Our catalogue customers, mostly university robotics labs and a few small automation shops, keep asking for a five-finger robotic right hand the size of an adult's. They want to teach grasping, pinch small objects between thumb and index finger, and make gestures, so each finger has to move on its own and the thumb has to swing from beside the palm round to face the index finger. Plan on about 100 a year. It sits at the upper end of our range: people will pay for a hand that works well, but not for extravagance.

It goes on light arms, so keep it under 600 g, no taller than 220 mm with the fingers straight, and no more than 100 mm across the palm, thumb aside. All drives and electronics stay inside the hand. Each straight fingertip must carry 1 kg and the open thumb tip 1.2 kg. Empty, the fingers should close within a second and each thumb movement should take no more than 1.5 s. If the emergency stop cuts the power, it mustn't drop what it holds. The host gives 24 V DC, 70 W at most, and RS-485 through a four-pole A-coded M8 connector at the wrist. Arm adapters use four M4 screws on a 36 x 18 mm rectangle. Our bench plate has four M4 threads on 30 x 56 mm, and there it only does gestures and light handling, 1 kg in all. It's for dry indoor rooms. A lab technician should be able to swap a damaged finger with hand tools.

We have the usual small mechatronics shop: machining, printing and an assembly bench, with outside firms for sheet work, castings, mouldings, rubber, springs, gears, grinding, heat treatment, coatings and circuit boards.

The designer's answer:

**From the brief to six drives**

1. **Load cases.** The hardest finger pose is straight, with 1 kg on the pad 62 mm from the knuckle. For the thumb it is fully open, with 1.2 kg 59 mm from its base hinge. The grip must hold without current, so each drive needs a mechanism that cannot run back.

2. **Six motors for eleven joints.** A motor in every joint does not fit: a 12 mm gearmotor is 33 to 43 mm long, and a finger's hinges are 38 mm apart. I use one motor per finger, one to bend the thumb and one to swivel it. The four finger motors stand side by side in the palm. The fingers fan out, so the motor axes close up to about 14 mm at their tails, which suits 12 mm motors. The little finger's motor ends less than 1 mm above the wrist plate.

**Fingers that pull hard and stay shut**

3. **One cord and one crossed link.** A 0.8 mm braided polyethylene cord closes each finger. A steel link crosses the inner segment from behind the knuckle to in front of the middle joint, so both joints bend together. Without it, the cord could curl the tip while the knuckle stayed straight. With the finger straight, the tip turns 1.47 times as fast as the knuckle (22.6 / 15.4 mm along the segment). The cord travels about 8.9 mm per radian of knuckle, so 1 kg asks 9.81 x (62 + 1.47 x 24) / 8.9 = 107 N, or about 110 N with springs and finger weight. The cord breaks at 900 N.

4. **Screw instead of spool.** A spool on the gearhead would be simpler, but it runs back when the power goes. A Tr 6 x 1.5 stainless screw with a bronze slider has a lead angle of 5.2 degrees and should lock. At 0.43 A the motor and 17:1 head give 12 x 0.42 x 17 x 0.8 = 69 mN m. At an estimated 42% efficiency that makes 120 N of cord.

5. **Keep cord load off the motor.** The screw pushes on a thrust ball bearing in the knuckle block, and its socket floats on the motor shaft. The cord pulls 7.3 mm beside the screw, so the slider has a 13.4 mm sleeve on a hardened 3 mm rod to take the tilting moment.

6. **Side knocks.** I allow 40 N sideways on a fingertip. Two dowels 12.4 mm apart hold each knuckle block, and take 40 x 88 / 12.4 = 280 N each. The drives stand on a 2.5 mm aluminium chassis with three ribs 9.5 mm deep.

7. **Hinges.** Hardened 2.5 mm pins sit in the plastic forks and turn in bronze bushes. Torsion springs on acetal arbors open the joints. A brass plate stops each finger when open.

**A thumb that turns with its own motor**

8. **Motor on the swivel axis.** With the bend motor in the palm, a cord leaving the drum's 12 mm rim would wind up by 12 x π/2 = 19 mm over 90 degrees of swivel. The motor therefore stands inside the drum, and swivelling leaves the cord alone.

9. **Two worm gears.** Both have 20-tooth bronze wheels and hardened one-start worms with lead angles of 5 degrees, chosen to lock. For bending, 1.2 kg asks 11.8 x (59 + 0.7 x 27) / 9.3 = 99 N, about 102 N with weight and spring. The drive gives 118 N. For swivelling, 11.8 N at 75 mm asks 0.88 N m, about 0.9 N m with the thumb's own weight, against 0.95 N m rated.

**Wrist, skin and wiring**

10. **Metal for the arm, resin for the bench.** The arm's adapter bolts directly to a 6 mm aluminium wrist plate through the collar's open bottom. On an arm the clear resin collar only holds the shells' lips; on the bench it carries the hand.

11. **Shells and grip surfaces.** At 100 a year, injection tools for two sculpted shells are hard to justify, so shells and segments are printed in PA12. Nitrile pads 1.3 mm thick and a 1.6 mm palm skin are compression-moulded and bonded into recesses.

12. **Electronics.** One 44 x 54 mm board behind the chassis drives all motors. Mean currents are limited to 0.51 A per finger and 0.32 A per thumb motor, 2.7 A in all. The thumb motor's lead hangs in a slack loop and is gripped in a rubber plug. The thumb pad's force sensor has its lead bonded into the drum, so it flexes only at the thumb's root and inside the palm.

**How it is made**

- Milled 6061-T6: chassis, wrist plate, knuckle blocks, centre pieces, brackets, worm housing, swivel arm, thumb carrier.
- Turned, then milled where needed: drum sections, screws, worms, pins, bushes, pulleys. Pins, worms and the swivel journal are hardened and ground.
- Laser-cut: links, stop plates, drum plate, motor flange and flat rubber pieces.
- Printed: PA12 shells, segments and carrier cover; resin collar.
- Bought: gearmotors, worm wheels, thrust bearings, dowels, screws, connectors, force sensor.

**Assembly**

1. Dowel and screw the chassis to the wrist plate, and fit the M8 connector.
2. Build each finger with its drive on the bench, set its cord taut with the finger straight, and screw the unit to the chassis.
3. Build drum, worm housing and swivel motor as a unit. Fit it, then the upper swivel arm.
4. Fit the palm shell with its skin over the straight fingers, then the thumb carrier, cover and thumb.
5. Grip the thumb's leads, plug in the board, and close with back shell and collar.

To change a finger, take off collar, back shell and board. The palm shell comes off only after the thumb and its carrier, which stand in its window. The swivel unit stands in front of the finger drives, and comes out forward once its arm is unscrewed and the wrist plate is off. Four M2 screws then free finger and drive together. Cord creep is taken up at two nuts, reached from the front with the shells off.

**Check against the brief**

- Height under 220 mm: met, 130 + 38 + 30.5 = 198.5 mm.
- Palm under 100 mm: met, about 88 mm.
- Adult size: met, 198.5 - 17 = 181.5 mm from wrist to fingertip, where adults have about 160 to 205 mm.
- Mass under 600 g: to be tested. The estimate is 480 g, and a cautious sum of the pieces about 540 g.
- 1 kg per fingertip: to be tested. 120 N against 110 N is a thin margin and rests on the screw's friction.
- 1.2 kg on the thumb: to be tested. The swivel has only 5% in hand at its rated torque.
- Speed when empty: met. Fingers take 90 / 115 = 0.8 s, thumb swivel 90 / 75 = 1.2 s, thumb bend 60 / 60 = 1 s, against 1 s for the fingers and 1.5 s for the thumb.
- Grip without power: to be tested, with vibration, since locking depends on friction in greased threads.
- Drives and electronics inside the hand: met.
- Separate fingers, and thumb facing the index finger: met, with one motor per finger and 90 degrees of swivel. At 75 degrees the thumb's tip comes under the bent index tip; pinching small objects is to be tested. The thumb does not meet the middle finger squarely.
- 24 V, 70 W: met, 2.7 A x 24 V = 65 W.
- M8 connector and both bolt patterns: met on the hand, open for the plates it is bolted to. An arm adapter needs a pad that reaches 9.5 mm up inside the collar and clears the connector. Its screws may enter the wrist plate by 6 mm at most, since the little finger's motor ends just above one of them. The connector faces down, so the bench plate needs an opening for its cable. The thumb's mound overhangs one bench screw, which takes an angled key. Question to the buyer: may the bench plate get that opening, and the adapters that pad?
- 1 kg on the bench: to be tested on the resin collar.
- Dry rooms: met. Joints and thumb window are unsealed.
- Finger change with hand tools: not met. Thumb, wrist plate and swivel unit have to come off first, and the thumb sensor's lead, bonded into the drum, must be freed. The lead needs a small plug and socket at the thumb's root; room for them has to be found there, and the finger change then tested.
- 100 a year: met by these processes.
- Cost: not costed. Piece prices at 100 a year have to be added up before release, and the buyer asked what price the range bears.

Three weak spots stay open. There is no overload clutch, so a blow on a pad goes into cord and thrust bearing. The blow that bearing and slider thread survive has to be worked out, and a spring put at the cord's anchor if that is too little. At rated torque the thumb motors put 2.7 W into their windings and the finger motors 0.43² x 17 = 3.1 W, which suits seconds of gripping, not steady running. The longest run, and the rest after it, must be calculated from the motors' thermal data. The firmware must enforce the current and temperature limits, and if it hangs, a stalled motor can overheat inside the plastic shells. Each motor therefore needs a cut-out on the board that works without the firmware and takes no room at the motor; the board's circuit doesn't have it yet. A comparator and a timer are to watch the bridge's current, and latch the bridge off when more than 0.2 A at a finger or 0.13 A at the thumb last 5 s. Smaller currents put at most 0.7 W into a winding. A finger motor stalled at its bridge's own limit of 1 A takes 17 W x 5 s = 85 J before the cut. That may cost the winding, but warms the 20 g motor as a whole by only about 10 K. A loaded movement takes less than 2 s, and the grip then holds without current, so normal use stays clear of the cut-out. It is to be tested with the firmware halted and each motor stalled.

The model that follows doesn't have the sensor's plug or the cut-outs. Both hold up its release, and so do the piece prices and the buyer's answers on price, bench plate and adapters.

design.py (build123d, millimetres) builds the pieces and their assembly, and ends with product, the parts list, where each made piece names the folder of its shop programs. Part 1 of 4:

FILE: design.py
"""Five-finger cord-driven robotic right hand: eleven joints, six gearmotors, on a clear collar."""
import functools
import math

from build123d import *


# Axes. A digit's own frame has its hinge along X, its length along +Z and its pad toward -Y.
FINGERS = {"index": (29, 124, 5, 0), "middle": (6.8, 130, 0, 11), "ring": (-15.4, 124, -5, 85), "little": (-37.6, 114.5, -10, 85)}  # x, z, fan, bend of the knuckle
KNUCKLE_Y = 4
INNER_LENGTH, OUTER_LENGTH, FINGER_RANGE = 38, 30.5, 90
SWIVEL_X, SWIVEL_Y, SWIVEL_RANGE = 20.5, -17.5, 90
THUMB_REACH, THUMB_Z, THUMB_LEAN = 18.5, 71, 25
THUMB_INNER_LENGTH, THUMB_OUTER_LENGTH = 32, 34
THUMB_OPEN, THUMB_SHUT = -55, 5

# Digits: rows of z, half width, front y, back y
INNER_ROWS = ((-6, 9.4, -8.4, 8.6), (-1, 10, -9, 9.5), (8, 9.6, -9.6, 9.3), (19, 8.9, -8.6, 8.7), (31, 8.5, -7.7, 8.1), (44, 7.9, -7.2, 7.6))
OUTER_ROWS = ((-3, 8, -7.6, 7.6), (8, 8, -7.7, 7.4), (16, 7.7, -7.4, 6.4), (24, 7, -6.6, 4.8), (OUTER_LENGTH, 6.6, -5.2, 3))
THUMB_INNER_ROWS = ((-8, 8.2, -6.5, 7.5), (0, 9.4, -6.8, 8.8), (5, 9.5, -7.4, 8.8), (11, 9.5, -9.9, 8.8), (20, 9.3, -9.9, 9), (28, 9.1, -9.3, 9.2), (41, 8.6, -8, 8))
THUMB_OUTER_ROWS = ((-2, 8.6, -7, 9), (3, 9, -7.4, 9.8), (11, 9, -8.6, 8.3), (19, 8.7, -10, 6.7), (27, 8, -9.9, 3.8), (THUMB_OUTER_LENGTH, 7, -7, 2.6))
COVER_ROWS = ((37, 8, 6, 15.5), (40, 9, 4, 18.8), (48, 9.5, 1, 23), (56, 9.5, -1, 25.3), (67, 9.5, -2, 26))
INNER_PAD_EDGE = ((-6, 4.5), (-3.9, 8.5), (-1, 15), (-0.4, 21), (-1.5, 27), (-5.6, 33))
OUTER_PAD_EDGE = ((-5, 3), (-1.8, 10), (-0.2, 17), (0.2, 24), (1.6, 27.4), (7, 29))
THUMB_INNER_PAD_EDGE = ((-11, 1), (-6.8, 5), (-3.6, 14), (-5.6, 23), (-6.4, 31))
THUMB_OUTER_PAD_EDGE = ((-5.4, 2), (-4.4, 12), (-3.3, 20), (-1.1, 28), (2, 31), (7, 33))
FULLNESS, TIP_DEPTH, THUMB_TIP_DEPTH = 2.8, 6, 7
PAD, GLUE, PAD_NICK_Z = 1.3, 0.1, 29.4
GAP, SIDE_PLAY, LEAD_IN = 0.3, 0.2, 0.3
ROOT_R, HEAD_R, THUMB_ROOT_R, THUMB_HEAD_R, THUMB_HOOD_R = 5, 4.7, 7.5, 6.1, 8

# Hinges
KNUCKLE_W, KNUCKLE_R, HINGE_SLOT = 10, 4.2, 5
CENTRE_W, CENTRE_R, SLIT = 8.8, 3.3, 1.2
CENTRE_LENGTH, SLOT_FLOOR, HOOD_BACK = 12.5, 3.8, 4.2
PIN_D, BUSH_D, BUSH_LENGTH = 2.5, 4, 1.8  # a flat ram presses each bush until it meets the lug
KNUCKLE_PIN, JOINT_PIN, JOINT_PIN_END = 18, 15, 7  # the thumb's pins stop inside the near cheek
PIN_HEAD, KNURL, PULLER = (3.5, 2.2), 0.09, (1.6, 2)  # the knurled head bites into its cheek and stops on a cone; a joint pin is drawn by a screw in its head
PRESS, PIN_PRESS, RUN, BOND, FLOAT = 0.02, 0.01, 0.03, 0.02, 0.1  # on a diameter: interference of a bush and a dowel, running clearance, slip fit, play of a driving flat
# Return springs, 60 degrees wound when open. A finger's two give 14 N mm at its knuckle and the thumb's one 10, against 6 of weight; 1220 and 1290 MPa when shut
FINGER_COIL, THUMB_COIL = (0.5, 6), (0.6, 5)  # wire, turns
COIL_OUT, COIL_GAP, SPRING_X, LEG, PRELOAD = 3.25, 0.02, 0.55, 8.5, 60
LEG_HOLE, LEG_X, LEG_Y, LEG_LEAN = 1, 1.45, 2.83, 15
ARBOR_D, ARBOR_BORE, ARBOR_LENGTH = 4.9, 2.6, 3.7
STOP_W, STOP_T, STOP_LENGTH, STOP_TOP = 7, 1.5, 10, 2.2

# Coupling links: each crosses its inner segment from a pin behind the root hinge to one in front of the outer hinge, so that both joints bend together
ROOT_CRANK, THUMB_CRANK, TIP_CRANK = (3.8, 3.6), (3.8, -1), (-3.8, 3.6)  # y, z from the hinge
LINK_T, LINK_W, LINK_EYE, LINK_X, LINK_SLIT = 1, 2.6, 1.9, -1.95, 1.5
LINK_WAY = ((0, 9), (-2.5, 9), (-2.5, 14), (-5.6, 26), (-12, 26), (-12, 33), (0, 33))  # y, z
DOWEL_D, DOWEL_LENGTH, LONG_DOWEL, SHORT_DOWEL, DOWEL_SEAT, NYLON_SEAT = 2, 8, 10, 6, 4, 1.95

# Cords: 0.8 braided HMPE, breaking at 900 N, bedded in at 250 N after splicing. Each hangs by a locked eye splice on its tip's link pin, and touches nothing but turning pulleys
CORD, CORD_Y, CORD_HOLE = 0.8, -5, 1.1
GROOVE_W, GROOVE_FLOOR, BLOCK_GROOVE = 1.4, -2.4, -3
TIP_SCREW, TIP_SCREW_SEAT = (0.7, 10.2), 7.5
HOLLOW_HALF, HOLLOW_BACK, HOLLOW_END = 5.8, 6.4, 10
PULLEY_D, PULLEY_ROOT, PULLEY_W, PULLEY_SLOT = 5, 4, 2.3, 2.5
PULLEY_R = (PULLEY_ROOT + CORD) / 2
PULLEY_AT, INNER_PULLEY = (CORD_Y - PULLEY_R, -16.5), (-5.4, 9.2)  # y, z in the knuckle block and the inner segment

# Gearmotors: 12 mm coreless, planetary gearhead for 16,000 rpm, Hall encoder; a shaft with a flat or a cross hole, two M1.6 in the face
MOTOR_D, MOTOR_LENGTH, SHORT_MOTOR, MOTOR_PILOT, MOTOR_HOLES, ENCODER_D = 12, 43, 33, 5, 9.5, 10  # the thumb's two are the short ones
SHAFT_D, SHAFT_FLAT, CAN_R, CHIP_ROOM = 3, 1, MOTOR_D / 2 - 0.1, 1.4
SHAFT, THIN_SHAFT = (SHAFT_D, SHAFT_FLAT, 5), (2, 0.7, 3.8)  # diameter, flat and length at finger and bend
LONG_SHAFT = 22.5  # the swivel's is round, and ordered with a cross hole
FINGER_AMPS, THUMB_AMPS = 0.51, 0.32  # the highest mean currents

# Finger drive, in the knuckle's frame. Screw (Tr 6 x 1.5), rod and bearings run in lithium grease with PTFE
SCREW_Y, SCREW_D, SCREW_PITCH, STROKE, SPARE_STROKE = 1.6, 6, 1.5, 18.1, (0.5, 2.3)  # spare when open, and when shut for the cord's stretch
BLOCK_FRONT, BLOCK_BACK, BLOCK_END, BLOCK_STEP = -9.4, 7.8, -26.6, (-3.2, -20.3)  # the step, as y, z, makes room for slider and adjuster
BLOCK_SCREWS, BLOCK_THREAD = ((-2, -14.8), (2.2, -18.8)), 4.2  # x, z
BLOCK_DOWELS, STUB_DOWEL, DOWEL_PROUD, STUB_SEAT = ((2.8, -13.8), (-3.2, -24.6)), 4, 1.8, 2.3  # x, z; 40 N on a fingertip's side put 280 N on each, 80 MPa in the block
BEARING_BORE, BEARING_D, BEARING_W, BEARING_SEAT = 3, 8, 3.5, 3.8  # thrust ball bearing F3-8M
ROD_AT, ROD_D, ROD_LENGTH, LUG_X, LUG_HEIGHT = (4.7, -4), 3, 40, 7, 6.5
NUT_D, NUT_LENGTH, GUIDE_D, GUIDE_ENDS, GUIDE_ROOM = 8, 5.5, 4.6, (-7.4, 6), 5  # the long sleeve on the rod carries the cord's moment
# A finger cord's lower splice hangs in an eye stud. Two nuts clamp the stud to the slider's ledge, and take up 2.6 mm of cord or let out 1.2
STUD_D, STUD_LENGTH, STUD_RELIEF, STUD_AT = 2, 9.8, (1.5, 1.1), (0, -5.7, 1.3)
STUD_HEAD, STUD_FLATS, STUD_EYE, STUD_EYE_Z = (3.6, 3.2), 1.6, 1.2, 1.5
STUD_LEDGE, STUD_ROOM, NUT_FLATS, FULL_NUT, THIN_NUT = 2, 2.5, 4, 1.6, 1  # ISO 4032 and ISO 4035 M2
BRACKET_W, BRACKET_WALL, BRACKET_FRONT, BRACKET_FOOT, BRACKET_HEIGHT, BRACKET_SCREWS = 14, 1.5, -6.6, 3, 6, (4.3, 3.8)
NUT_ROOM, STUD_NOTCH = NUT_D + 0.8, 3
BRACKET_HOLES = ((0, SCREW_Y, MOTOR_PILOT), (-MOTOR_HOLES / 2, SCREW_Y, 1.8), (MOTOR_HOLES / 2, SCREW_Y, 1.8), (*ROD_AT, ROD_D + RUN))
SCREW_TOP = BLOCK_END + BEARING_SEAT - BEARING_W
MOTOR_FACE = BLOCK_END + GUIDE_ENDS[0] - STROKE - sum(SPARE_STROKE) - BRACKET_WALL
ROD_SEAT = MOTOR_FACE + ROD_LENGTH - BLOCK_STEP[1] + 2 * GAP

# Thumb drum, heights above the floor
DRUM_D, PLATE_T, DRUM_FOOT, DRUM_WAIST, DRUM_TOP = 24, 2.5, 45.2, 58, 74.3
LEAD_Z, STRIP_W, STRIP_T, STRIP_ENDS = 66.4, 2, 0.5, (-170, -80)  # a rubber strip shuts the sensor's lead into the drum between these angles
DRUM_GROOVES = ((62, 1.1, 0.6), (LEAD_Z - STRIP_W / 2, STRIP_W, STRIP_T))  # z, width, depth
CHANNEL_W, CHANNEL_R = 1.1, 10.4  # the lead's channel under the strip
LEAD_RAMP, RAMP_W, RAMP_FLOOR = ((5, LEAD_Z), (11, 70.6)), 1.5, -7.2  # x, z and y of the slot in which the lead climbs toward the thumb
RIM_HOLE, RIM_ANGLE, PLATE_EARS = (1.5, 2), -107, 19
DRUM_FLAT, DRUM_BORE, CHAMBER_D, DRUM_WEB = 9.5, 12.2, 12.8, (51.9, 54.5)
SPIGOT_D, SPIGOT, RECESS = 14, 0.7, 0.8  # the lower drum centres both journals
TIE_R, TIE_ANGLES, TIE_LENGTH, TIE_THREAD = 9, (75, 180, 285), 22, 4.9
SLEEVE_D, SLEEVE_BUSH_D, EYE_D, ARM_Z, EYE_T = 14, 16, 18.4, 75, 3
ARM_X, ARM_W, ARM_HEIGHT, ARM_ROOT, ARM_SCREWS = 17, 5.4, 12, 7, (2, 10)
STUB_D, STUB_BUSH_D, STUB_FLANGE, DECK = 6, 8, 10, (38.7, 42.2)
SHIM_D, SHIM_T, END_PLAY = 12, 0.5, 0.05  # a shim DIN 988 on the wheel runs under the bush and holds the drum down: 56 N of worm force, 4 MPa
HOME_PIN_R, HOME_PIN_LENGTH = 10, 4  # meets the worm housing at the end of the swivel
CARRIER_W, CARRIER_NECK, CARRIER_FACE, CARRIER_SCREWS, SPOT_FACE = 14.6, 61.8, 17.5, (5.4, 55.8), 4
CARRIER_PULLEY, COVER_SCREW, CARRIER_EAR = (15.5, 74.5), (19.8, 60), (6.8, 51.2)  # radius, z
# The thumb's pulley leans into the plane of its cord, which so runs on and off within 2 degrees. Its V fills the slot, and a pin over its rim keeps a slack cord in
THUMB_PULLEY_D, THUMB_PULLEY_ROOT, THUMB_GROOVE, THUMB_PULLEY_X, PULLEY_TILT = 6.2, 4.6, (0.7, 1.9), -1.1, 4
KEEPER, KEEPER_EYE = (11.3, 72.6), 1.7  # radius, z
PULLEY_SLOT_FLOOR, LINK_SLIT_FLOOR = ((13.4, 52), (20.3, 76)), ((18.4, 78), (22.2, 58))  # radius, z
CARRIER_STEP, CARRIER_THREAD, COVER_THREAD = 57.6, 4.7, 5.2
COVER_EDGE, COVER_TOP = 8.8, 66.5

# The thumb's two worm gears: hardened one-start worms and throated bronze wheels in lithium grease with MoS2; leads of 5 degrees lock them
WHEEL_TEETH, BACKLASH, HOB_OVERSIZE = 20, 0.06, 0.5
BEND_MODULE, BEND_WORM_D, BEND_WHEEL_W, SPOOL_Z = 0.6, 7, 4, 48.4
SPOOL_ROOT, SPOOL_FLANGE, SPOOL_SEAT, SPOOL_NECK, SPOOL_LENGTH = 6, (8.4, 0.6), 5, 4.3, 10.4
SPOOL_FLAT = 2.2  # the wheel is slipped onto a flat and bonded, which leaves the spool's reamed bore at its size
BEND_JOURNAL, BEND_BUSH_FLANGE = 3.5, (6, 0.8)  # the bend worm's upper bearing: 20 N, 3 MPa; its flange keeps the worm off the motor's screw heads
AXLE_D, AXLE_LENGTH, ANCHOR_R = 3, 14, 3.7  # after a dead turn the cord passes through the wheel, and is knotted beside the spool's neck
SPOOL_ROOM, WHEEL_SLOT, WHEEL_ROOM, MILL_R = 5.3, 5, 6.3, 1.5
AXLE_AT = ((BEND_MODULE * WHEEL_TEETH + BEND_WORM_D) / 2, SPOOL_Z)
MODULE, WORM_D, WHEEL_W, WHEEL_HUB = 0.7, 8, 5, (9.5, 4)
WORM_Z, WORM_LENGTH, WORM_HUB = 35.5, 13.6, (6.2, 4.5)
WORM_PIN_D, WORM_PIN_BORE, WORM_PIN_LENGTH, WORM_PIN_Z, WORM_SLIT_DEPTH = 1, 0.6, 5, 2, 3  # a coiled pin ISO 8750 through the shaft drives the hub's slit
MOTOR_WALL, END_WALL, HOUSING_SIDES, HOUSING_FOOT, WORM_ROOM, SILL_T = (7.5, 11.5), (26.2, 28.9), (-11.4, -0.7), (1.8, 13.5, 23.4), 5.1, 3
HOUSING_SCREWS, HOUSING_DOWELS = ((4.6, -8.4), (10.7, -3.9)), ((3.8, -2.9), (11.4, -9.3))  # x, y
WORM_BUSH, WORM_BUSH_FLANGE = 2.6, (6.4, 0.5)
FLANGE_W, FLANGE_ENDS, FLANGE_SCREWS, FLANGE_TURN, HEAD_ROOM = 11.6, (-10, 6.5), ((-3, -7.6), (3, -7.6)), 60, 3.2
WORM_Y = SWIVEL_Y + (MODULE * WHEEL_TEETH + WORM_D) / 2
WHEEL_Z, SHIM_Z = WORM_Z - WHEEL_W / 2 - WHEEL_HUB[1], WORM_Z + WHEEL_W / 2
WHEEL_PIN_Z = WHEEL_Z + WHEEL_HUB[1] / 2

# Collar and wrist
COLLAR_D, COLLAR_RIM, COLLAR_CROWN, COLLAR_BLEND, WRIST_Z = 74, 7, 9, 0.9, 17
WRIST_HALF, WRIST_END_R = (35, 22), 16
MOUNT_HOLES, MOUNT_HOLE, MOUNT_BORE, MOUNT_BOSS, MOUNT_SEAT = (30, 56), 4.5, 8.5, 13, 5  # for ISO 4762 M4 screws
POCKET = (5.6, 5)
BAND, LIP, RADIAL_Z, RADIAL_ANGLE = 2.2, 1.5, 12.5, 60
PLATE_Z, PLATE_TOP, PLATE_INSET = 9.5, 15.5, BAND + LIP + 2 * SIDE_PLAY
PLATE_WINDOWS = ((-24, 0, 8), (24, 0, 8), (-11, -5.5, 8), (-3, -11.5, 8), (-2.5, -2.8, 6))  # x, y, d
ADAPTER_HOLES, ADAPTER_THREAD = (36, 18), 4  # a robot's adapter bolts to the wrist plate through the collar's open bottom
PLUG_D, PLUG_AT, PLUG_BOOT, LEDGE = 8, (0, 6), (4, 2.5), (2, 3)
FOOT_SCREWS = [(side * x, y) for side in (-1, 1) for x, y in ((7.8, 9.3), (11.3, 2.8))]
FOOT_DOWELS, FOOT_COUNTERBORE, FOOT_THREAD = ((-12.2, 12), (12.2, 12)), (6, 3), 5.8

# Palm: each row is z, its share of the knuckles' arch, and sixteen points from the middle of the back round by the little finger's side
PALM_ROWS = (
    (WRIST_Z, 0, (0, 22), (-17, 19), (-29, 12.5), (-35, 1), (-31, -10.5), (-22, -17), (-12, -20.5), (-4, -22), (3, -22), (11, -20.5), (19, -18), (27, -14), (33, -7.5), (35, 1), (29, 12.5), (17, 19)),
    (23, 0, (0, 22), (-18, 19.5), (-30, 13), (-36.5, 1), (-32, -11.5), (-23, -18), (-13, -21), (-4, -22), (3, -22.5), (11, -22.5), (19, -21.5), (28, -17), (33, -9), (35, 1), (30, 13), (17, 19.5)),
    (30, 0, (0, 22.5), (-19, 20.5), (-32, 14), (-38, 1), (-33, -12.5), (-24, -19.5), (-14, -22), (-5, -22.5), (3, -24), (11, -27), (20, -28), (29, -23), (34, -11), (35.5, 1), (31, 14), (18, 20.5)),
    (38, 0, (0, 23), (-19, 21.5), (-34, 15), (-39.5, 1), (-34, -13), (-24, -20), (-14, -22), (-5, -22.5), (3, -25), (10, -29), (20, -31), (30, -25.5), (34.5, -12), (36, 1), (32, 14.5), (18, 21)),
    (48, 0, (0, 23), (-20, 22), (-36, 15.5), (-41, 2), (-35, -13), (-25, -20), (-15, -21.5), (-6, -21.5), (2, -25), (9, -29.5), (20, -31), (30, -26), (35, -12), (36.5, 1), (33, 15), (18, 21.5)),
    (58, 0, (0, 23), (-20, 22), (-37, 16), (-42, 2), (-37, -11), (-26, -18), (-15, -19), (-5, -19), (2, -23), (9, -29), (20, -31), (30, -26), (35, -12), (37, 2), (33, 15), (19, 21.5)),
    (68, 0, (0, 23), (-21, 22), (-38, 16), (-43, 3), (-38, -9.5), (-27, -15.5), (-15, -16), (-4, -16.5), (3, -21), (10, -27.5), (20, -30), (29.5, -25.5), (34, -12), (37, 2), (33, 15), (19, 21.5)),
    (78, 0.1, (0, 23), (-21, 21.5), (-39, 16), (-44, 3), (-39, -8.5), (-28, -14), (-15, -13.5), (-3, -14.5), (5, -20), (11, -26.5), (20, -29.5), (29, -25), (33.5, -12), (37.5, 2), (34, 15), (19, 21.5)),
    (88.5, 0.2, (0, 22.5), (-21, 21), (-40, 15.5), (-45, 3), (-40, -8), (-28, -13), (-15, -12.5), (-3, -13), (6, -17), (13, -25), (21, -28), (29, -24), (34.5, -11), (39, 2), (35, 15), (19, 21)),
    (95, 0.35, (0, 22), (-22, 20.5), (-40, 15.5), (-46, 3), (-41, -8), (-29, -13), (-16, -12.5), (-3, -12), (7, -13), (15, -16), (23, -17), (31, -15), (37, -8), (39.5, 3), (35, 15), (19, 20.5)),
    (102, 0.6, (0, 21), (-22, 20), (-41, 16), (-47, 3), (-42, -8), (-30, -13), (-16, -13), (-3, -12), (7, -12), (16, -12.5), (24, -13), (32, -12), (37.5, -6.5), (39.5, 3), (35, 15), (19, 20)),
    (109, 0.8, (0, 19.5), (-22, 19), (-42, 16), (-47.5, 4), (-43, -7.5), (-30, -13), (-16, -13), (-3, -12.5), (7, -12.5), (16, -12.5), (24, -12.5), (32, -11.5), (37.5, -6), (39.5, 4), (35, 15.5), (19, 19)),
    (115.5, 0.95, (0, 18), (-22, 17.5), (-42, 15.5), (-48, 4), (-43, -6), (-30, -11), (-16, -11), (-3, -11), (7, -11), (16, -11), (24, -11), (32, -9.5), (37.5, -4.5), (39, 4), (35, 15), (19, 17.5)),
    (120, 1, (0, 16), (-22, 16), (-42, 14.5), (-48, 5), (-43, -3.5), (-30, -6), (-16, -6), (-3, -6), (7, -6), (16, -6), (24, -6), (32, -5.5), (37, -2), (39, 5), (35, 14.5), (19, 16)),
    (125, 1, (0, 13.5), (-22, 13.5), (-42, 12.5), (-48, 5), (-43, -1), (-30, -1), (-16, -1), (-3, -1), (7, -1), (16, -1), (24, -1), (32, -1), (37, 0), (39, 5), (35, 12), (19, 13.5)),
)
PALM_TOP = 128
ARCH = ((-62, 20), (-52, 18), (-38, 15.5), (-29, 13.5), (-22, 8), (-15, 6), (-7, 5), (0, 1), (7, 0), (13, 1), (20, 5), (29, 6), (42, 7), (52, 8))  # x, drop
SKIN_EDGE = ((-55, 100), (-37, 104), (-28, 108.8), (-21, 111), (-9, 113), (-1, 115.7), (8, 118.2), (15, 117.3), (21, 114.6), (36, 111.6), (50, 109))  # x, z
FRAME_EDGE = ((50, 81), (33, 81, 4), (28, 78, 8), (8.5, 77, 3), (5, 50, 60), (6, 35, 7), (50, 33))  # x, z
WINDOW_X, WINDOW_Y, WINDOW_Z, WINDOW_BEVEL, SILL_TOP = 10.6, -7.5, (36.5, 74.6), 1, 40.5
SKIN, PALM_WALL, BACK_WALL, SEAM_LIP = 1.6, 3.2, 1.6, 1.5
CEILING = -11  # the shells' room ends this far under the knuckle pins
SHELL_SCREWS, BOSS_D = ((-22, 96), (17.8, 103)), 6.4  # x, z

# Chassis and board
CHASSIS_T, CHASSIS_TOP, FOOT_W, FOOT_FRONT, FOOT_TOP, WINDOW_R = 2.5, -11.3, 29.2, 0, 23.4, 2.5  # 10 N on each fingertip: 50 MPa above the feet, 70 above the ribs
RIB_T, RIB_DEPTH, RIB_TOP, RIB_TOE, RIB_BOSS = 2, 9.5, 91, 0.5, 4  # a rib stands between each two drives; the outer ones toe in beside the gate
CHASSIS_Y = KNUCKLE_Y + BLOCK_BACK
GRIP_WINDOW, GRIP_SQUEEZE, GRIP_SLIT, GRIP_PITCH = (-2, 97, 12, 6), 0.5, 0.6, 2.5
LEAD, SENSOR_LEAD, SUPPLY_LEAD = 1.5, 1, 2.8  # six cores of AWG 32; two of AWG 32; two of AWG 24 with a pair of AWG 28
CABLE_TIE, CABLE_TIE_Z, CABLE_TIE_TURN = (2.5, 1), -16, -100  # on the middle finger's motor
CHASSIS_WINDOWS = ((*GRIP_WINDOW, 0), (6.4, 86, 11, 10, 0), (6.8, 51.5, 9, 31, 0), (-12.2, 84, 10, 17, -5), (-9, 51, 9, 30, -5), (-29.4, 77, 7, 20, -10),
                   (24.3, 86, 5.5, 19, 5), (-3.5, 107.5, 9, 9, 0), (10, 101, 6, 13, 0))  # x, z, width, height, lean
GATE_W, GATE_TOP, GUARD_T = 9, 33, 1  # the leads' way between the feet, and its rubber edge guard
BOARD_W, BOARD_H, BOARD_T, BOARD_AT, SPACER = 44, 54, 1, (-1, 61), 1
BOARD_SCREWS = ((-19, -10.6), (-12.3, 9.2), (19, -10.6), (19.4, 10.6))  # each beside a rib, the last in a boss of one
BOARD_R, PLUG_END = 1, 3.8
BOARD_Y = CHASSIS_Y + CHASSIS_T + SPACER
# Sockets (Molex Pico-Lock 1.5): x, y on the board, the way the mouth faces in degrees from -y, poles
SOCKETS = {"index": (-18.1, 0, -90, 6), "middle": (-13.7, -23.1, 0, 6), "ring": (13.7, -23.1, 0, 6), "little": (18.1, 0, 90, 6),
           "thumb": (-13.7, 23.1, 180, 6), "swivel": (10.8, 23.1, 180, 6), "host": (0, -23.1, 0, 4), "touch": (-1.5, 23.1, 180, 2)}

# Screws by thread: pitch, clearance hole, cap head (ISO 4762), key
THREADS = {1.6: (0.35, 1.8, 3, 1.5), 2: (0.4, 2.2, 3.8, 1.5), 2.5: (0.45, 2.9, 4.5, 2), 3: (0.5, 3.4, 5.5, 2.5)}
SUNK_HEAD = 2.24  # ISO 10642 head, in thread diameters

# Outlines as belts round circles; an inside corner has a negative radius
BLOCK_OUTLINE = ((BLOCK_STEP[0], BLOCK_END, 0), (BLOCK_BACK, BLOCK_END, 0), (BLOCK_BACK - 0.5, -12, 0.5), (KNUCKLE_R + 2.5, -8, -2.5), (KNUCKLE_R + 2.5, 0.2, -2.5), (*ROOT_CRANK, LINK_EYE),
                 (0, 0, KNUCKLE_R), (-KNUCKLE_R - 2.5, -8.9, -2.5), (BLOCK_FRONT + 2, -15.4, 2), (BLOCK_FRONT + 2, BLOCK_STEP[1] + 2, 2), (BLOCK_STEP[0] - 2.3, BLOCK_STEP[1] - 2.3, -2.3))  # y, z
LUG_OUTLINE = ((ROD_AT[1] - GUIDE_D / 2, BLOCK_STEP[1], 0), (ROD_AT[1] + GUIDE_D / 2, BLOCK_STEP[1], 0),
               *((ROD_AT[1] + side * (GUIDE_D / 2 - 1.5), BLOCK_STEP[1] + LUG_HEIGHT - 1.5, 1.5) for side in (1, -1)))  # y, z
CENTRE_NOSE = TIP_CRANK[0] - LINK_EYE
CENTRE_OUTLINE = ((0, 0, CENTRE_R), (CENTRE_R - 0.6, CENTRE_LENGTH - 0.6, 0.6), (-4, CENTRE_LENGTH - 0.6, 0.6), (CENTRE_NOSE + 1, 8.4, 1), (*TIP_CRANK, LINK_EYE))  # y, z
SLIT_FLOOR = ((-0.4, 3.3), (-6.4, 9.3))  # y, z
CARRIER_OUTLINE = ((CARRIER_EAR[0], DRUM_FOOT, 0), (CARRIER_FACE - 4, DRUM_FOOT + 4, 4), (CARRIER_FACE + 1.6, CARRIER_STEP - 1.6, -1.6), (THUMB_REACH + CENTRE_R - 1, CARRIER_STEP + 1, 1),
                   (THUMB_REACH + CENTRE_R + 1.6, THUMB_Z - 4.5, -1.6), (THUMB_REACH + THUMB_CRANK[0], THUMB_Z + THUMB_CRANK[1], LINK_EYE), (*CARRIER_PULLEY, THUMB_PULLEY_D / 2),
                   (KEEPER[0] - 0.4, KEEPER[1] + KEEPER_EYE + 1.6, -1.6), (*KEEPER, KEEPER_EYE), (DRUM_FLAT, 65, 0), (DRUM_FLAT - 1.6, CARRIER_EAR[1] + 1.6, -1.6), (*CARRIER_EAR, 0))  # radius, z
SLIDER_OUTLINE = ((0, SCREW_Y, NUT_D / 2), (*STUD_AT[:2], STUD_ROOM - SIDE_PLAY), (*ROD_AT, GUIDE_D / 2 + 0.1))  # x, y

# Outlines as corners with their radius
SILL_Z = WORM_Z - WORM_ROOM - SILL_T
DECK_FRONT = SWIVEL_Y + HOME_PIN_R * math.sin(math.radians(RIM_ANGLE - SWIVEL_RANGE)) + DOWEL_D / 2
HOUSING_FRONT = ((HOUSING_FOOT[0], PLATE_TOP), (HOUSING_FOOT[1], PLATE_TOP), (HOUSING_FOOT[1], SILL_Z, 3.1), (END_WALL[1], SILL_Z, 3), (END_WALL[1], DECK[1]), (MOTOR_WALL[0], DECK[1]),
                 (MOTOR_WALL[0], HOUSING_FOOT[2], 2.1), (HOUSING_FOOT[0], HOUSING_FOOT[2]))  # x, z
DECK_PLAN = ((MOTOR_WALL[0], HOUSING_SIDES[1]), (MOTOR_WALL[0], DECK_FRONT), (SWIVEL_X - 5.5, DECK_FRONT, 2.1), (SWIVEL_X - 5.5, SWIVEL_Y - 5.5, 5.5), (SWIVEL_X + 5.5, SWIVEL_Y - 5.5, 5.5),
             (SWIVEL_X + 5.5, DECK_FRONT, 2.1), (END_WALL[1], DECK_FRONT), (END_WALL[1], HOUSING_SIDES[1]))  # x, y

UP = (Align.CENTER, Align.CENTER, Align.MIN)
DOWN = (Align.CENTER, Align.CENTER, Align.MAX)
X, Y, Z = Vector(1, 0, 0), Vector(0, 1, 0), Vector(0, 0, 1)
CUT = Mode.SUBTRACT


def tip_bend(bend, length=INNER_LENGTH, crank=ROOT_CRANK, straight=0):
    """How far its link bends an outer joint when the inner segment stands at this angle."""
    start, pin = (Vector(crank).rotate(Axis.Z, -angle) - Y * length for angle in (straight, bend))
    arm = Vector(TIP_CRANK)
    spread = math.acos((pin.length ** 2 + arm.length ** 2 - (start - arm).length ** 2) / (2 * pin.length * arm.length))
    return arm.get_angle(pin) - math.degrees(spread)


def thumb_tip_bend(bend):
    return tip_bend(bend - THUMB_LEAN, THUMB_INNER_LENGTH, THUMB_CRANK, THUMB_OPEN - THUMB_LEAN)


# Frames of the links
KNUCKLES = [Pos(x, KNUCKLE_Y, z) * Rot(0, fan, 0) for x, z, fan, _ in FINGERS.values()]
BENDS = [bend for *_, bend in FINGERS.values()]
TIP_BENDS, THUMB_TIP_BEND = [tip_bend(bend) for bend in BENDS], thumb_tip_bend(0)
INNERS = [at * Rot(bend, 0, 0) for at, bend in zip(KNUCKLES, BENDS)]
MIDDLES = [at * Pos(0, 0, INNER_LENGTH) for at in INNERS]
OUTERS = [at * Rot(bend, 0, 0) for at, bend in zip(MIDDLES, TIP_BENDS)]
DRUM = Pos(SWIVEL_X, SWIVEL_Y, 0)
CARRIER = DRUM * Rot(0, 0, -90)
THUMB_BASE = CARRIER * Pos(0, THUMB_REACH, THUMB_Z)
THUMB_INNER = THUMB_BASE * Rot(-THUMB_LEAN, 0, 0)
THUMB_MIDDLE = THUMB_INNER * Pos(0, 0, THUMB_INNER_LENGTH)
THUMB_OUTER = THUMB_MIDDLE * Rot(THUMB_TIP_BEND, 0, 0)
CORD_PLANE = Pos(THUMB_PULLEY_X, 0, CARRIER_PULLEY[1]) * Rot(0, PULLEY_TILT, 0) * Pos(0, 0, -CARRIER_PULLEY[1])  # within the carrier
TIPS = [*OUTERS, THUMB_OUTER]
COIL = Pos(SPRING_X, 0, 0)  # a return spring lies beside the link
ROOT_LEG, TIP_LEG = COIL * Rot(-LEG_LEAN, 0, 0), COIL * Rot(LEG_LEAN, 0, 0)  # a return spring's leg leans into the metal that holds it


# Features that many pieces share
def spot(frame, x=0, y=0, z=0):
    """Where a point of a frame lies."""
    return (frame * Pos(x, y, z)).position


def heading(frame, x=0, y=0, z=0):
    """Where a direction of a frame points."""
    return (spot(frame, x, y, z) - frame.position).normalized()


def polar(radius, angle):
    return radius * math.cos(math.radians(angle)), radius * math.sin(math.radians(angle))


def outline(corners):
    """A face inside corners (u, v) or (u, v, radius)."""
    points, ends = [Vector(c[0], c[1]) for c in corners], []
    for k, (corner, p) in enumerate(zip(corners, points)):
        back, on = (points[k - 1] - p).normalized(), (points[(k + 1) % len(points)] - p).normalized()
        radius, half = (corner[2] if len(corner) > 2 else 0), math.radians(back.get_angle(on)) / 2
        run = radius / math.tan(half)
        ends.append((p + back * run, p + (back + on).normalized() * radius * (1 / math.sin(half) - 1), p + on * run) if radius else (p,))
    edges = []
    for here, following in zip(ends, ends[1:] + ends[:1]):
        if len(here) == 3:
            edges.append(Edge.make_three_point_arc(*here))
        if (following[0] - here[-1]).length > 1e-6:
            edges.append(Edge.make_line(here[-1], following[0]))
    face = Face(Wire(edges))
    return face if face.normal_at().Z > 0 else -face


def belted(circles):
    """A face inside a belt that runs anticlockwise round circles (u, v, radius)."""
    runs, edges = [], []
    for (u, v, r), (p, q, s) in zip(circles, circles[1:] + circles[:1]):
        out = Vector(polar(1, math.degrees(math.atan2(q - v, p - u) - math.acos((r - s) / math.hypot(p - u, q - v)))))
        runs.append((Vector(u, v) + out * r, Vector(p, q) + out * s))
    for (start, end), (following, _) in zip(runs, runs[1:] + runs[:1]):
        edges.append(Edge.make_line(start, end))
        if (following - end).length > 1e-6:
            edges.append(Edge.make_tangent_arc(end, end - start, following))
    return Face(Wire(edges))


def curved(through, corners):
    """A face inside a smooth edge and straight sides."""
    sides = [through[-1], *corners, through[0]]
    return Face(Wire([Edge.make_spline([Vector(p) for p in through]), *(Edge.make_line(a, b) for a, b in zip(sides, sides[1:]))]))


def across(corners, width, mode=Mode.ADD):
    """A side outline extruded evenly to both sides."""
    extrude(Plane.YZ * outline(corners), width / 2, both=True, mode=mode)


def block(xs, ys, zs, mode=Mode.ADD):
    with Locations((sum(xs) / 2, sum(ys) / 2, sum(zs) / 2)):
        Box(abs(xs[1] - xs[0]), abs(ys[1] - ys[0]), abs(zs[1] - zs[0]), mode=mode)


def both(half):
    return -half, half


def post(at, along, d, length, mode=Mode.ADD):
    with Locations(Plane(Vector(at), z_dir=along)):
        Cylinder(d / 2, length, align=UP, mode=mode)


def hole(at, along, d, depth):
    post(at, along, d, depth, CUT)


def notch(x, y, width, zs):
    """An upright slot with a round end, open toward -Y."""
    corners = ((x - width / 2, y - 10), (x + width / 2, y - 10), (x + width / 2, y + width / 2, width / 2), (x - width / 2, y + width / 2, width / 2))
    extrude(Plane.XY.offset(zs[0]) * outline(corners), zs[1] - zs[0], mode=CUT)


def cross_hole(y, z, d, end=15):
    """A hole along the hinge, from the -X side."""
    hole((-15, y, z), X, d, 15 + end)


def tapped(at, along, d, depth):
    """A blind thread, with the tap drill's run-out below it."""
    pitch = THREADS[d][0]
    hole(at, along, d, depth)
    hole(at, along, d - pitch, depth + 2 * pitch)


def lead_in(at, along, d):
    with Locations(Plane(Vector(at), z_dir=along)):
        Cone(d / 2 + LEAD_IN, d / 2 - LEAD_IN, 2 * LEAD_IN, align=UP, mode=CUT)


def bush_seats(y, z, width):
    """A hinge's bore through both lugs, with a lead-in on each side."""
    cross_hole(y, z, BUSH_D)
    for side in (-1, 1):
        lead_in((side * width / 2, y, z), X * -side, BUSH_D)


def countersunk(at, along, d, depth):
    """A clearance hole for an ISO 10642 screw whose head lies at the point."""
    with Locations(Plane(Vector(at), z_dir=along)):
        Cylinder(THREADS[d][1] / 2, depth, align=UP, mode=CUT)
        Cone(SUNK_HEAD * d / 2, d / 2, (SUNK_HEAD - 1) * d / 2, align=UP, mode=CUT)
        Cylinder(SUNK_HEAD * d / 2, 2, align=DOWN, mode=CUT)


def turned(profile, mode=Mode.ADD):
    """A profile of radius and z, revolved about Z."""
    revolve(Plane.XZ * outline(profile), Axis.Z, mode=mode)


def oval(inset=0):
    """The wrist's outline of four arcs."""
    (a, b), r = WRIST_HALF, WRIST_END_R
    flank = ((a - r) ** 2 + b * b - r * r) / (2 * (b - r))
    u, v = polar(r - inset, math.degrees(math.atan2(flank - b, a - r)))
    u += a - r
    arcs = (((u, -v), (a - inset, 0), (u, v)), ((u, v), (0, b - inset), (-u, v)), ((-u, v), (inset - a, 0), (-u, -v)), ((-u, -v), (0, inset - b), (u, -v)))
    return Face(Wire([Edge.make_three_point_arc(*arc) for arc in arcs]))


def radial_screws(inset=0):
    """Point and inward direction of the four screws round the wrist."""
    u, v = polar(1, RADIAL_ANGLE)
    ways = [Vector(sx * u, sy * v) for sy in (-1, 1) for sx in (-1, 1)]
    return [(Vector(math.copysign(WRIST_HALF[0] - WRIST_END_R, w.X), 0, RADIAL_Z) + w * (WRIST_END_R - inset), -w) for w in ways]


# Sculpted bodies
def between(rows, z):
    """The sizes at z, on a smooth curve through rows that begin with their z."""
    k = max(i for i in range(len(rows) - 1) if i == 0 or rows[i][0] <= z)
    before, a, b, after = rows[max(k - 1, 0)], rows[k], rows[k + 1], rows[min(k + 2, len(rows) - 1)]
    step = b[0] - a[0]
    t = (z - a[0]) / step
    return [(1 + 2 * t) * (1 - t) ** 2 * a[i] + t * t * (3 - 2 * t) * b[i]
            + step * t * (1 - t) * ((1 - t) * (b[i] - before[i]) / (b[0] - before[0]) - t * (after[i] - a[i]) / (after[0] - a[0])) for i in range(1, len(a))]


def ring(points):
    return Wire([Edge.make_spline(points, periodic=True, parameters=list(range(len(points) + 1)))])


@functools.cache
def limb(rows, tip=0, inset=0):
    """A digit's smooth body, closed by a dome over the last tip millimetres, and smaller all round by inset."""
    start, end = rows[0][0] - inset, rows[-1][0] - tip + (0 if tip else inset)
    count = round((end - start) / 2.2)
    stations = [(start + (end - start) * k / count, 1) for k in range(count + 1)]
    stations += [(end + (tip - inset) * math.sin(math.radians(a)), math.cos(math.radians(a))) for a in (20, 38, 55, 70, 83) if tip]
    sections = []
    for z, share in stations:
        half, front, back = between(rows, z)
        deep = (back - front) / 2 - inset
        a, b = half - inset - deep * (1 - share), deep * share
        rays = [polar(1, 90 + 15 * k) for k in range(24)]
        reach = [(abs(u) ** FULLNESS + abs(v) ** FULLNESS) ** (-1 / FULLNESS) for u, v in rays]
        sections.append(ring([Vector(a * u * r, (front + back) / 2 + b * v * r, z) for (u, v), r in zip(rays, reach)]))
    return Solid.make_loft(sections)


@functools.cache
def palm_lines():
    """Lines of z, x, y from the wrist up to the knuckles, three to each point of a row."""

    def drop(x, share):
        """The arch steps from knuckle to knuckle at the top, and evens out lower down."""
        return sum(between(ARCH, x + 2 * k * (share < 1))[0] for k in range(-5, 6)) / 11

    rings = []
    for z, share, *points in PALM_ROWS:
        curve = ring([Vector(p) for p in points]).edge().geom_adaptor()
        fine = [Vector(curve.Value(k / 3)) for k in range(3 * len(points))]
        rings.append([(z - share * drop(p.X, share), p.X, p.Y) for p in fine])
    return [(*line, *((line[-1][0] + rise, *line[-1][1:]) for rise in (5, 10, 40))) for line in zip(*rings)]


@functools.cache
def palm(inset=0):
    """The palm's smooth body, smaller all round by inset; the inner ones run past both ends."""
    lines, steps = palm_lines(), 37
    levels = lambda past: [WRIST_Z - past + (PALM_TOP - WRIST_Z + 2 * past) * k / steps for k in range(steps + 1)]
    at = lambda k, z: Vector(*between(lines[k % len(lines)], z), z)
    if inset:
        inward = lambda k, z: (at(k, z + 1) - at(k, z - 1)).cross(at(k + 1, z) - at(k - 1, z)).normalized()
        lines = [[(p.Z, p.X, p.Y) for p in (at(k, z) + inward(k, z) * inset for z in levels(0))] for k in range(len(lines))]
    return Solid.make_loft([ring([at(k, z) for k in range(len(lines))]) for z in levels(inset / 3)])


def pad_zone(edge):
    """All that lies on the palm side of a pad's edge."""
    return Solid.extrude(Plane.YZ.offset(-15) * curved(edge, ((edge[-1][0], 45), (-20, 45), (-20, edge[0][1]))), X * 30)


def skin_zone():
    """Where the palm carries its skin: under the knuckle edge, round the window's frame, back to the seam."""
    face = curved(SKIN_EDGE, ((SKIN_EDGE[-1][0], 10), (SKIN_EDGE[0][0], 10))) - outline(((60, 81), *FRAME_EDGE[1:-1], (60, 33)))
    return Solid.extrude(Plane.XZ.offset(45) * face.face(), Y * 60)


def knuckle_line(depth, valley=0):
    """All that lies above a line this far under the knuckle pins, with a notch between the fingers."""
    steps = [[spot(at, x, 0, depth) for x in both(9.6)] for at in reversed(KNUCKLES)]
    steps[0][0], steps[-1][1] = spot(KNUCKLES[-1], -20, 0, depth), spot(KNUCKLES[0], 20, 0, depth)
    corners = []
    for (a, b), following in zip(steps, steps[1:] + [None]):
        corners += [(a.X, a.Z), (b.X, b.Z)]
        if valley and following:
            low, high = sorted((b, following[0]), key=lambda p: p.Z)
            corners.append((low.X + (high.X - low.X) / 4, low.Z - valley))
    return Solid.extrude(Plane.XZ.offset(45) * outline((*corners, (corners[-1][0], 160), (corners[0][0], 160))), Y * 90)


# Digits
INNER_SIDE = ((-ROOT_R, -ROOT_R, ROOT_R), (10.5, -ROOT_R, 3), (10.5, INNER_LENGTH - 2), (3.6, INNER_LENGTH + HEAD_R, 7), (-HEAD_R, INNER_LENGTH + HEAD_R, HEAD_R),
              (-HEAD_R, INNER_LENGTH - HEAD_R - GAP), (-11, INNER_LENGTH - 11 - GAP), (-11, 12.5), (-ROOT_R, ROOT_R + GAP))
OUTER_SIDE = ((-11, 11 + GAP), (-HEAD_R, HEAD_R + GAP), (3.75, HEAD_R + GAP, 7 + GAP), (10.5, -1.55), (10.5, 40), (-11, 40))
THUMB_INNER_SIDE = ((-3.85, -THUMB_ROOT_R, THUMB_ROOT_R - 0.2), (3.85, -THUMB_ROOT_R, THUMB_ROOT_R - 0.2), (12, 4.1), (12, THUMB_INNER_LENGTH - 1.4), (THUMB_HEAD_R, THUMB_INNER_LENGTH),
                    (THUMB_HEAD_R, THUMB_INNER_LENGTH + THUMB_HEAD_R, THUMB_HEAD_R), (-THUMB_HEAD_R, THUMB_INNER_LENGTH + THUMB_HEAD_R, THUMB_HEAD_R),
                    (-THUMB_HEAD_R, THUMB_INNER_LENGTH - 2), (-12, THUMB_INNER_LENGTH - 5.5), (-12, 4.1))
THUMB_OUTER_SIDE = ((-13, 7.5), (-4, 4.4), (5, 3.2), (12, -1), (12, 40), (-13, 40))
SEGMENTS = {"inner": (INNER_ROWS, 0, INNER_SIDE, INNER_PAD_EDGE), "outer": (OUTER_ROWS, TIP_DEPTH, OUTER_SIDE, OUTER_PAD_EDGE),
            "thumb inner": (THUMB_INNER_ROWS, 0, THUMB_INNER_SIDE, THUMB_INNER_PAD_EDGE),
            "thumb outer": (THUMB_OUTER_ROWS, THUMB_TIP_DEPTH, THUMB_OUTER_SIDE, THUMB_OUTER_PAD_EDGE)}
HOOD = ((CENTRE_R + GLUE, 7), (CENTRE_R + GLUE, -0.5), (2.9, -2.3), (3.3, -2.5), (HOOD_BACK, -1.1, 4.5), (HOOD_BACK, 7))
HOOD_NICK, HOOD_NICK_X, HOOD_NICK_Z = 1.1, 2.2, -1.5
HOOD_NECK = ((3, 2.5), (5.4, 2.5), (5.4, 6), (3, 6))
FORK = CENTRE_W / 2 + SIDE_PLAY
# Room in the forks, as y, z. A root fork's floor is the stop of the shut digit
ROOT_ROOM = ((-12, -8), (6.5, -8), (6.5, -3.6), (8.5, 0, 7.4), (4.6, 6.3, 2), (-1.6, KNUCKLE_R + GAP), (-1.9, KNUCKLE_R), (-12, KNUCKLE_R))
FORK_ROOM = tuple((y, INNER_LENGTH + z) for y, z in ((-12, -6.1), (-2.6, -6.1), (0, -HEAD_R), (HOOD_BACK + GAP, -HEAD_R), (HOOD_BACK + GAP, 8), (-12, 8)))
THUMB_HEEL = (Vector(CARRIER_PULLEY) - Vector(THUMB_REACH, THUMB_Z)).rotate(Axis.Z, THUMB_LEAN - THUMB_SHUT).Y + THUMB_PULLEY_D / 2
THUMB_ROOT_ROOM = ((-14, -10), (12, -10), (12, 2.4), (5.1, 3.8), (1.9, 7, 2.4), (-0.6, THUMB_HEEL), (-14, THUMB_HEEL))
SENSOR_D, SENSOR_T, SENSOR_AT = 5, 0.3, (3.6, -7.2, 16)  # film force sensor under the thumb's inner pad

SENSOR_SLIT_X, SENSOR_SLIT = 5.2, ((-12, -8), (1.5, -8), (-3, -1.5, 3), (-3, 2.2, 2), (1, 5, 3), (1, 12, 3), (-4.7, SENSOR_AT[2]), (-12, SENSOR_AT[2]))  # y, z of the room for its lead's slack


def segment_blank(name):
    """A segment's body between its joints, with the recess for its pad."""
    rows, tip, side, edge = SEGMENTS[name]
    add(limb(rows, tip))
    add(pad_zone(edge) - limb(rows, tip, PAD + GLUE), mode=CUT)
    across(side, 30, Mode.INTERSECT)


def pad_blank(name):
    rows, tip, side, edge = SEGMENTS[name]
    add(limb(rows, tip))
    add(pad_zone(edge), mode=Mode.INTERSECT)
    across(side, 32, Mode.INTERSECT)
    add(limb(rows, tip, PAD), mode=CUT)


def nose_room():
    """What a tip pad leaves free for the centre piece."""
    return Solid.make_box(CENTRE_W + 2 * GLUE, 6, 11, Plane((-CENTRE_W / 2 - GLUE, CENTRE_NOSE - GLUE, 0)))


def inner_ways(length):
    """The cord's groove under the pad, the link's way, the hollow, and at its ends the ramps on which the springs bear."""
    link = [LINK_X + x for x in both(LINK_SLIT / 2)]
    block(both(GROOVE_W / 2), (-12, GROOVE_FLOOR), (0, length), CUT)
    block(link, (0, HOLLOW_BACK), (0, HOLLOW_END), CUT)
    extrude(Plane.YZ.offset(link[0]) * outline(LINK_WAY), GROOVE_W / 2 - link[0], mode=CUT)
    ramp = [tuple(spot(TIP_LEG, 0, COIL_OUT, z))[1:] for z in (0, LEG)]
    across(((GROOVE_FLOOR + 1, 0), *ramp, *((y, length - z) for y, z in ramp[::-1]), (GROOVE_FLOOR + 1, length)), 6.4, CUT)
    hollow = outline([(side * HOLLOW_HALF, y, 3) for side in (-1, 1) for y in (GROOVE_FLOOR + 1, HOLLOW_BACK)[::side]])
    extrude(Plane.XY.offset(HOLLOW_END) * hollow, length - 2 * HOLLOW_END, mode=CUT)


def link_pin_notch(length, start, end):
    """The notch in the -X cheek through which the tip's link pin goes in and out, between these bends."""
    with BuildSketch(Plane.YZ, mode=Mode.PRIVATE) as arc:
        SlotArc(Edge.make_three_point_arc(*(Vector(TIP_CRANK).rotate(Axis.Z, angle) + Y * length for angle in (start, (start + end) / 2, end))), DOWEL_D + GAP)
    extrude(arc.sketch, 15, dir=-X, mode=CUT)


def pin_seat(z, start, end=15):
    """A hinge pin's bore, and in the -X cheek the seat of its head, which begins at x = start."""
    shoulder = start + PIN_HEAD[1]
    cross_hole(0, z, PIN_D, end)
    cross_hole(0, z, PIN_HEAD[0], shoulder)
    with Locations(Plane((shoulder, 0, z), z_dir=X)):
        Cone(PIN_HEAD[0] / 2, PIN_D - PIN_HEAD[0] / 2, 2 * LEAD_IN, align=UP, mode=CUT)


def tip_socket():
    """The seat of the centre piece and its screw, and the hollow beyond it."""
    block(both(CENTRE_W / 2 + GLUE), (-12, CENTRE_R + GLUE), (-CENTRE_R, CENTRE_LENGTH), CUT)
    hole((0, -1.3, CENTRE_LENGTH), Z, 6.5, 11)
    countersunk((-TIP_SCREW_SEAT, *TIP_SCREW), X, 2, 4)


def make_inner_segment():
    with BuildPart() as piece:
        segment_blank("inner")
        across(ROOT_ROOM, KNUCKLE_W + 2 * SIDE_PLAY, CUT)
        across(FORK_ROOM, 2 * FORK, CUT)
        block(both(STOP_W / 2 + GLUE), (HOOD_BACK - GLUE, HOOD_BACK + STOP_T + GLUE), (INNER_LENGTH + STOP_TOP - STOP_LENGTH, INNER_LENGTH + 8), CUT)
        inner_ways(INNER_LENGTH)
        block(both(PULLEY_W / 2 + SIDE_PLAY), (-12, GROOVE_FLOOR), (0, INNER_PULLEY[1] + PULLEY_D / 2 + GAP), CUT)
        cross_hole(*INNER_PULLEY, NYLON_SEAT, LONG_DOWEL / 2)
        link_pin_notch(INNER_LENGTH, 0, max(TIP_BENDS))
        pin_seat(0, -KNUCKLE_PIN / 2)
        pin_seat(INNER_LENGTH, JOINT_PIN_END - JOINT_PIN)
    return piece.part


def make_outer_segment():
    with BuildPart() as piece:
        segment_blank("outer")
        across(HOOD_NECK, STOP_W - SIDE_PLAY)
        tip_socket()
        across(HOOD, CENTRE_W)  # curls round the hinge, and closes the back of the bent joint
        with Locations(*((x, HOOD_BACK, HOOD_NICK_Z) for x in both(HOOD_NICK_X))):
            Box(HOOD_NICK, HOOD_BACK, HOOD_BACK, align=DOWN, mode=CUT)
    return piece.part


def make_thumb_inner_segment():
    with BuildPart() as piece:
        segment_blank("thumb inner")
        with Locations(Pos(0, 0, THUMB_INNER_LENGTH) * Rot(0, 90, 0)):
            Cylinder(THUMB_HOOD_R, CENTRE_W)  # the hood over the back of the joint
        block(both(FORK), (-14, CENTRE_R + GAP), (THUMB_INNER_LENGTH - HEAD_R, THUMB_INNER_LENGTH + 3), CUT)
        block(both(FORK), (-14, CENTRE_R), (THUMB_INNER_LENGTH, THUMB_INNER_LENGTH + 10), CUT)  # the hood's lip stops the open tip
        across(THUMB_ROOT_ROOM, 2 * FORK, CUT)
        inner_ways(THUMB_INNER_LENGTH)
        block((LINK_X - LINK_SLIT / 2, GROOVE_W / 2), (-12, 0), (0, THUMB_INNER_LENGTH), CUT)  # open under the pad, so that it slides on over its link
        link_pin_notch(THUMB_INNER_LENGTH, 40, thumb_tip_bend(THUMB_SHUT))
        hole(SENSOR_AT, -Y, SENSOR_D + GAP, 4)
        extrude(Plane.YZ.offset(SENSOR_SLIT_X) * outline(SENSOR_SLIT), GROOVE_W / 2, both=True, mode=CUT)
        for z in (0, THUMB_INNER_LENGTH):
            pin_seat(z, JOINT_PIN_END - JOINT_PIN, JOINT_PIN_END + 0.5)
    return piece.part


def make_thumb_outer_segment():
    with BuildPart() as piece:
        segment_blank("thumb outer")
        cross_hole(0, 0, 2 * (THUMB_HEAD_R + GAP))
        hole((-FORK - GLUE, 0, 0), X, 2 * (THUMB_HOOD_R + GAP), 2 * (FORK + GLUE))
        tip_socket()
    return piece.part


def cord_nick():
    """Where the cord comes out from under a finger's inner pad."""
    return Solid.make_box(GROOVE_W, 12, 8, Plane((-GROOVE_W / 2, -12, PAD_NICK_Z)))


def make_inner_pad():
    with BuildPart() as piece:
        pad_blank("inner")
        add(cord_nick(), mode=CUT)
    return piece.part


def make_tip_pad():
    with BuildPart() as piece:
        pad_blank("outer")
        add(nose_room(), mode=CUT)
    return piece.part


def sensor_puck():
    """The boss inside the thumb's inner pad that bears on the force sensor."""
    return Solid.make_cylinder(1.5, 1.4, Plane(Vector(SENSOR_AT) - Y * SENSOR_T, z_dir=-Y))


def cord_notch():
    """Where the cord enters under the thumb's inner pad."""
    return Solid.make_box(PULLEY_SLOT, 12, 8, Plane((THUMB_PULLEY_X - PULLEY_SLOT / 2, -12, 0)))


def make_thumb_inner_pad():
    with BuildPart() as piece:
        pad_blank("thumb inner")
        add(sensor_puck())
        add(cord_notch(), mode=CUT)
    return piece.part


def make_thumb_tip_pad():
    with BuildPart() as piece:
        pad_blank("thumb outer")
        add(nose_room(), mode=CUT)
    return piece.part


COVER_SEAT = 7.9  # from the carrier's middle to the cover screw's head


def make_carrier_cover():
    with BuildPart() as piece:
        add(limb(COVER_ROWS))
        across(((COVER_EDGE, 30), (30, 30), (30, COVER_TOP - 1), (COVER_EDGE, COVER_TOP, 1)), 30, Mode.INTERSECT)
        add(Pos(0, THUMB_REACH, THUMB_Z) * Rot(THUMB_OPEN - THUMB_LEAN, 0, 0) * limb(THUMB_INNER_ROWS, 0, -GAP), mode=CUT)
        cross_hole(THUMB_REACH, THUMB_Z, 2 * (THUMB_ROOT_R + GAP))
        hole((0, 0, 30), Z, DRUM_D + 1, 50)
        block(both(CARRIER_W / 2 + GLUE), (0, CARRIER_FACE + GAP), (DRUM_FOOT - GAP, 70), CUT)
        block(both(CARRIER_W / 2 + GLUE), (0, CARRIER_FACE + 2.3), [CARRIER_SCREWS[1] + z for z in both(SPOT_FACE / 2)], CUT)
        block(both(CENTRE_W / 2 + GLUE), (0, THUMB_REACH + CENTRE_R + GLUE), (CARRIER_STEP - GAP, 70), CUT)
        hole((-WHEEL_SLOT / 2, *AXLE_AT), X, 2 * (wheel_radius(BEND_MODULE) + 2 * SIDE_PLAY), WHEEL_SLOT)
        hole((-SPOOL_ROOM, *AXLE_AT), X, 2 * SPOOL_ROOM, 2 * SPOOL_ROOM)
        countersunk((-COVER_SEAT, *COVER_SCREW), X, 2, 4)
    return piece.part


# Palm
def wrist_lip(ys):
    """The shell's spigot inside the collar, with a pad that fills the gap at each radial screw."""
    half = Face.make_rect(100, abs(ys[1] - ys[0]), Plane((0, sum(ys) / 2, 0)))
    extrude(Plane.XY.offset(PLATE_Z + GAP) * ((oval(BAND + SIDE_PLAY) - oval(BAND + SIDE_PLAY + LIP)) & half), WRIST_Z + 2 - PLATE_Z - GAP, dir=Z)
    gap = Solid.extrude((oval(BAND) - oval(PLATE_INSET)).face(), Z * WRIST_Z)
    for at, inward in radial_screws():
        if ys[0] < at.Y < ys[1]:
            add(gap & Solid.make_cylinder(2.5, 6, Plane(at, z_dir=inward)))
            hole(at, inward, THREADS[2.5][1], 6)


def knuckle_openings():
    """Each finger's seat, the passage of its knuckle block, and the cord's slot."""
    add(knuckle_line(-ROOT_R - GAP, 1.2), mode=CUT)
    for at in KNUCKLES:
        passage = outline(((-KNUCKLE_R - SIDE_PLAY, 0), (-KNUCKLE_R - SIDE_PLAY, -9.4), (BLOCK_FRONT - GAP, -14.2), (BLOCK_FRONT - GAP, -20), (BLOCK_BACK + GAP, -20),
                           (BLOCK_BACK + GAP, -11.4), (KNUCKLE_R + SIDE_PLAY, -8.4), (KNUCKLE_R + SIDE_PLAY, 0)))
        extrude(at * (Plane.YZ * passage), KNUCKLE_W / 2 + SIDE_PLAY, both=True, mode=CUT)
        with Locations(at * Pos(0, CORD_Y - 0.5, -10)):
            Box(GROOVE_W, 5, 16, mode=CUT)
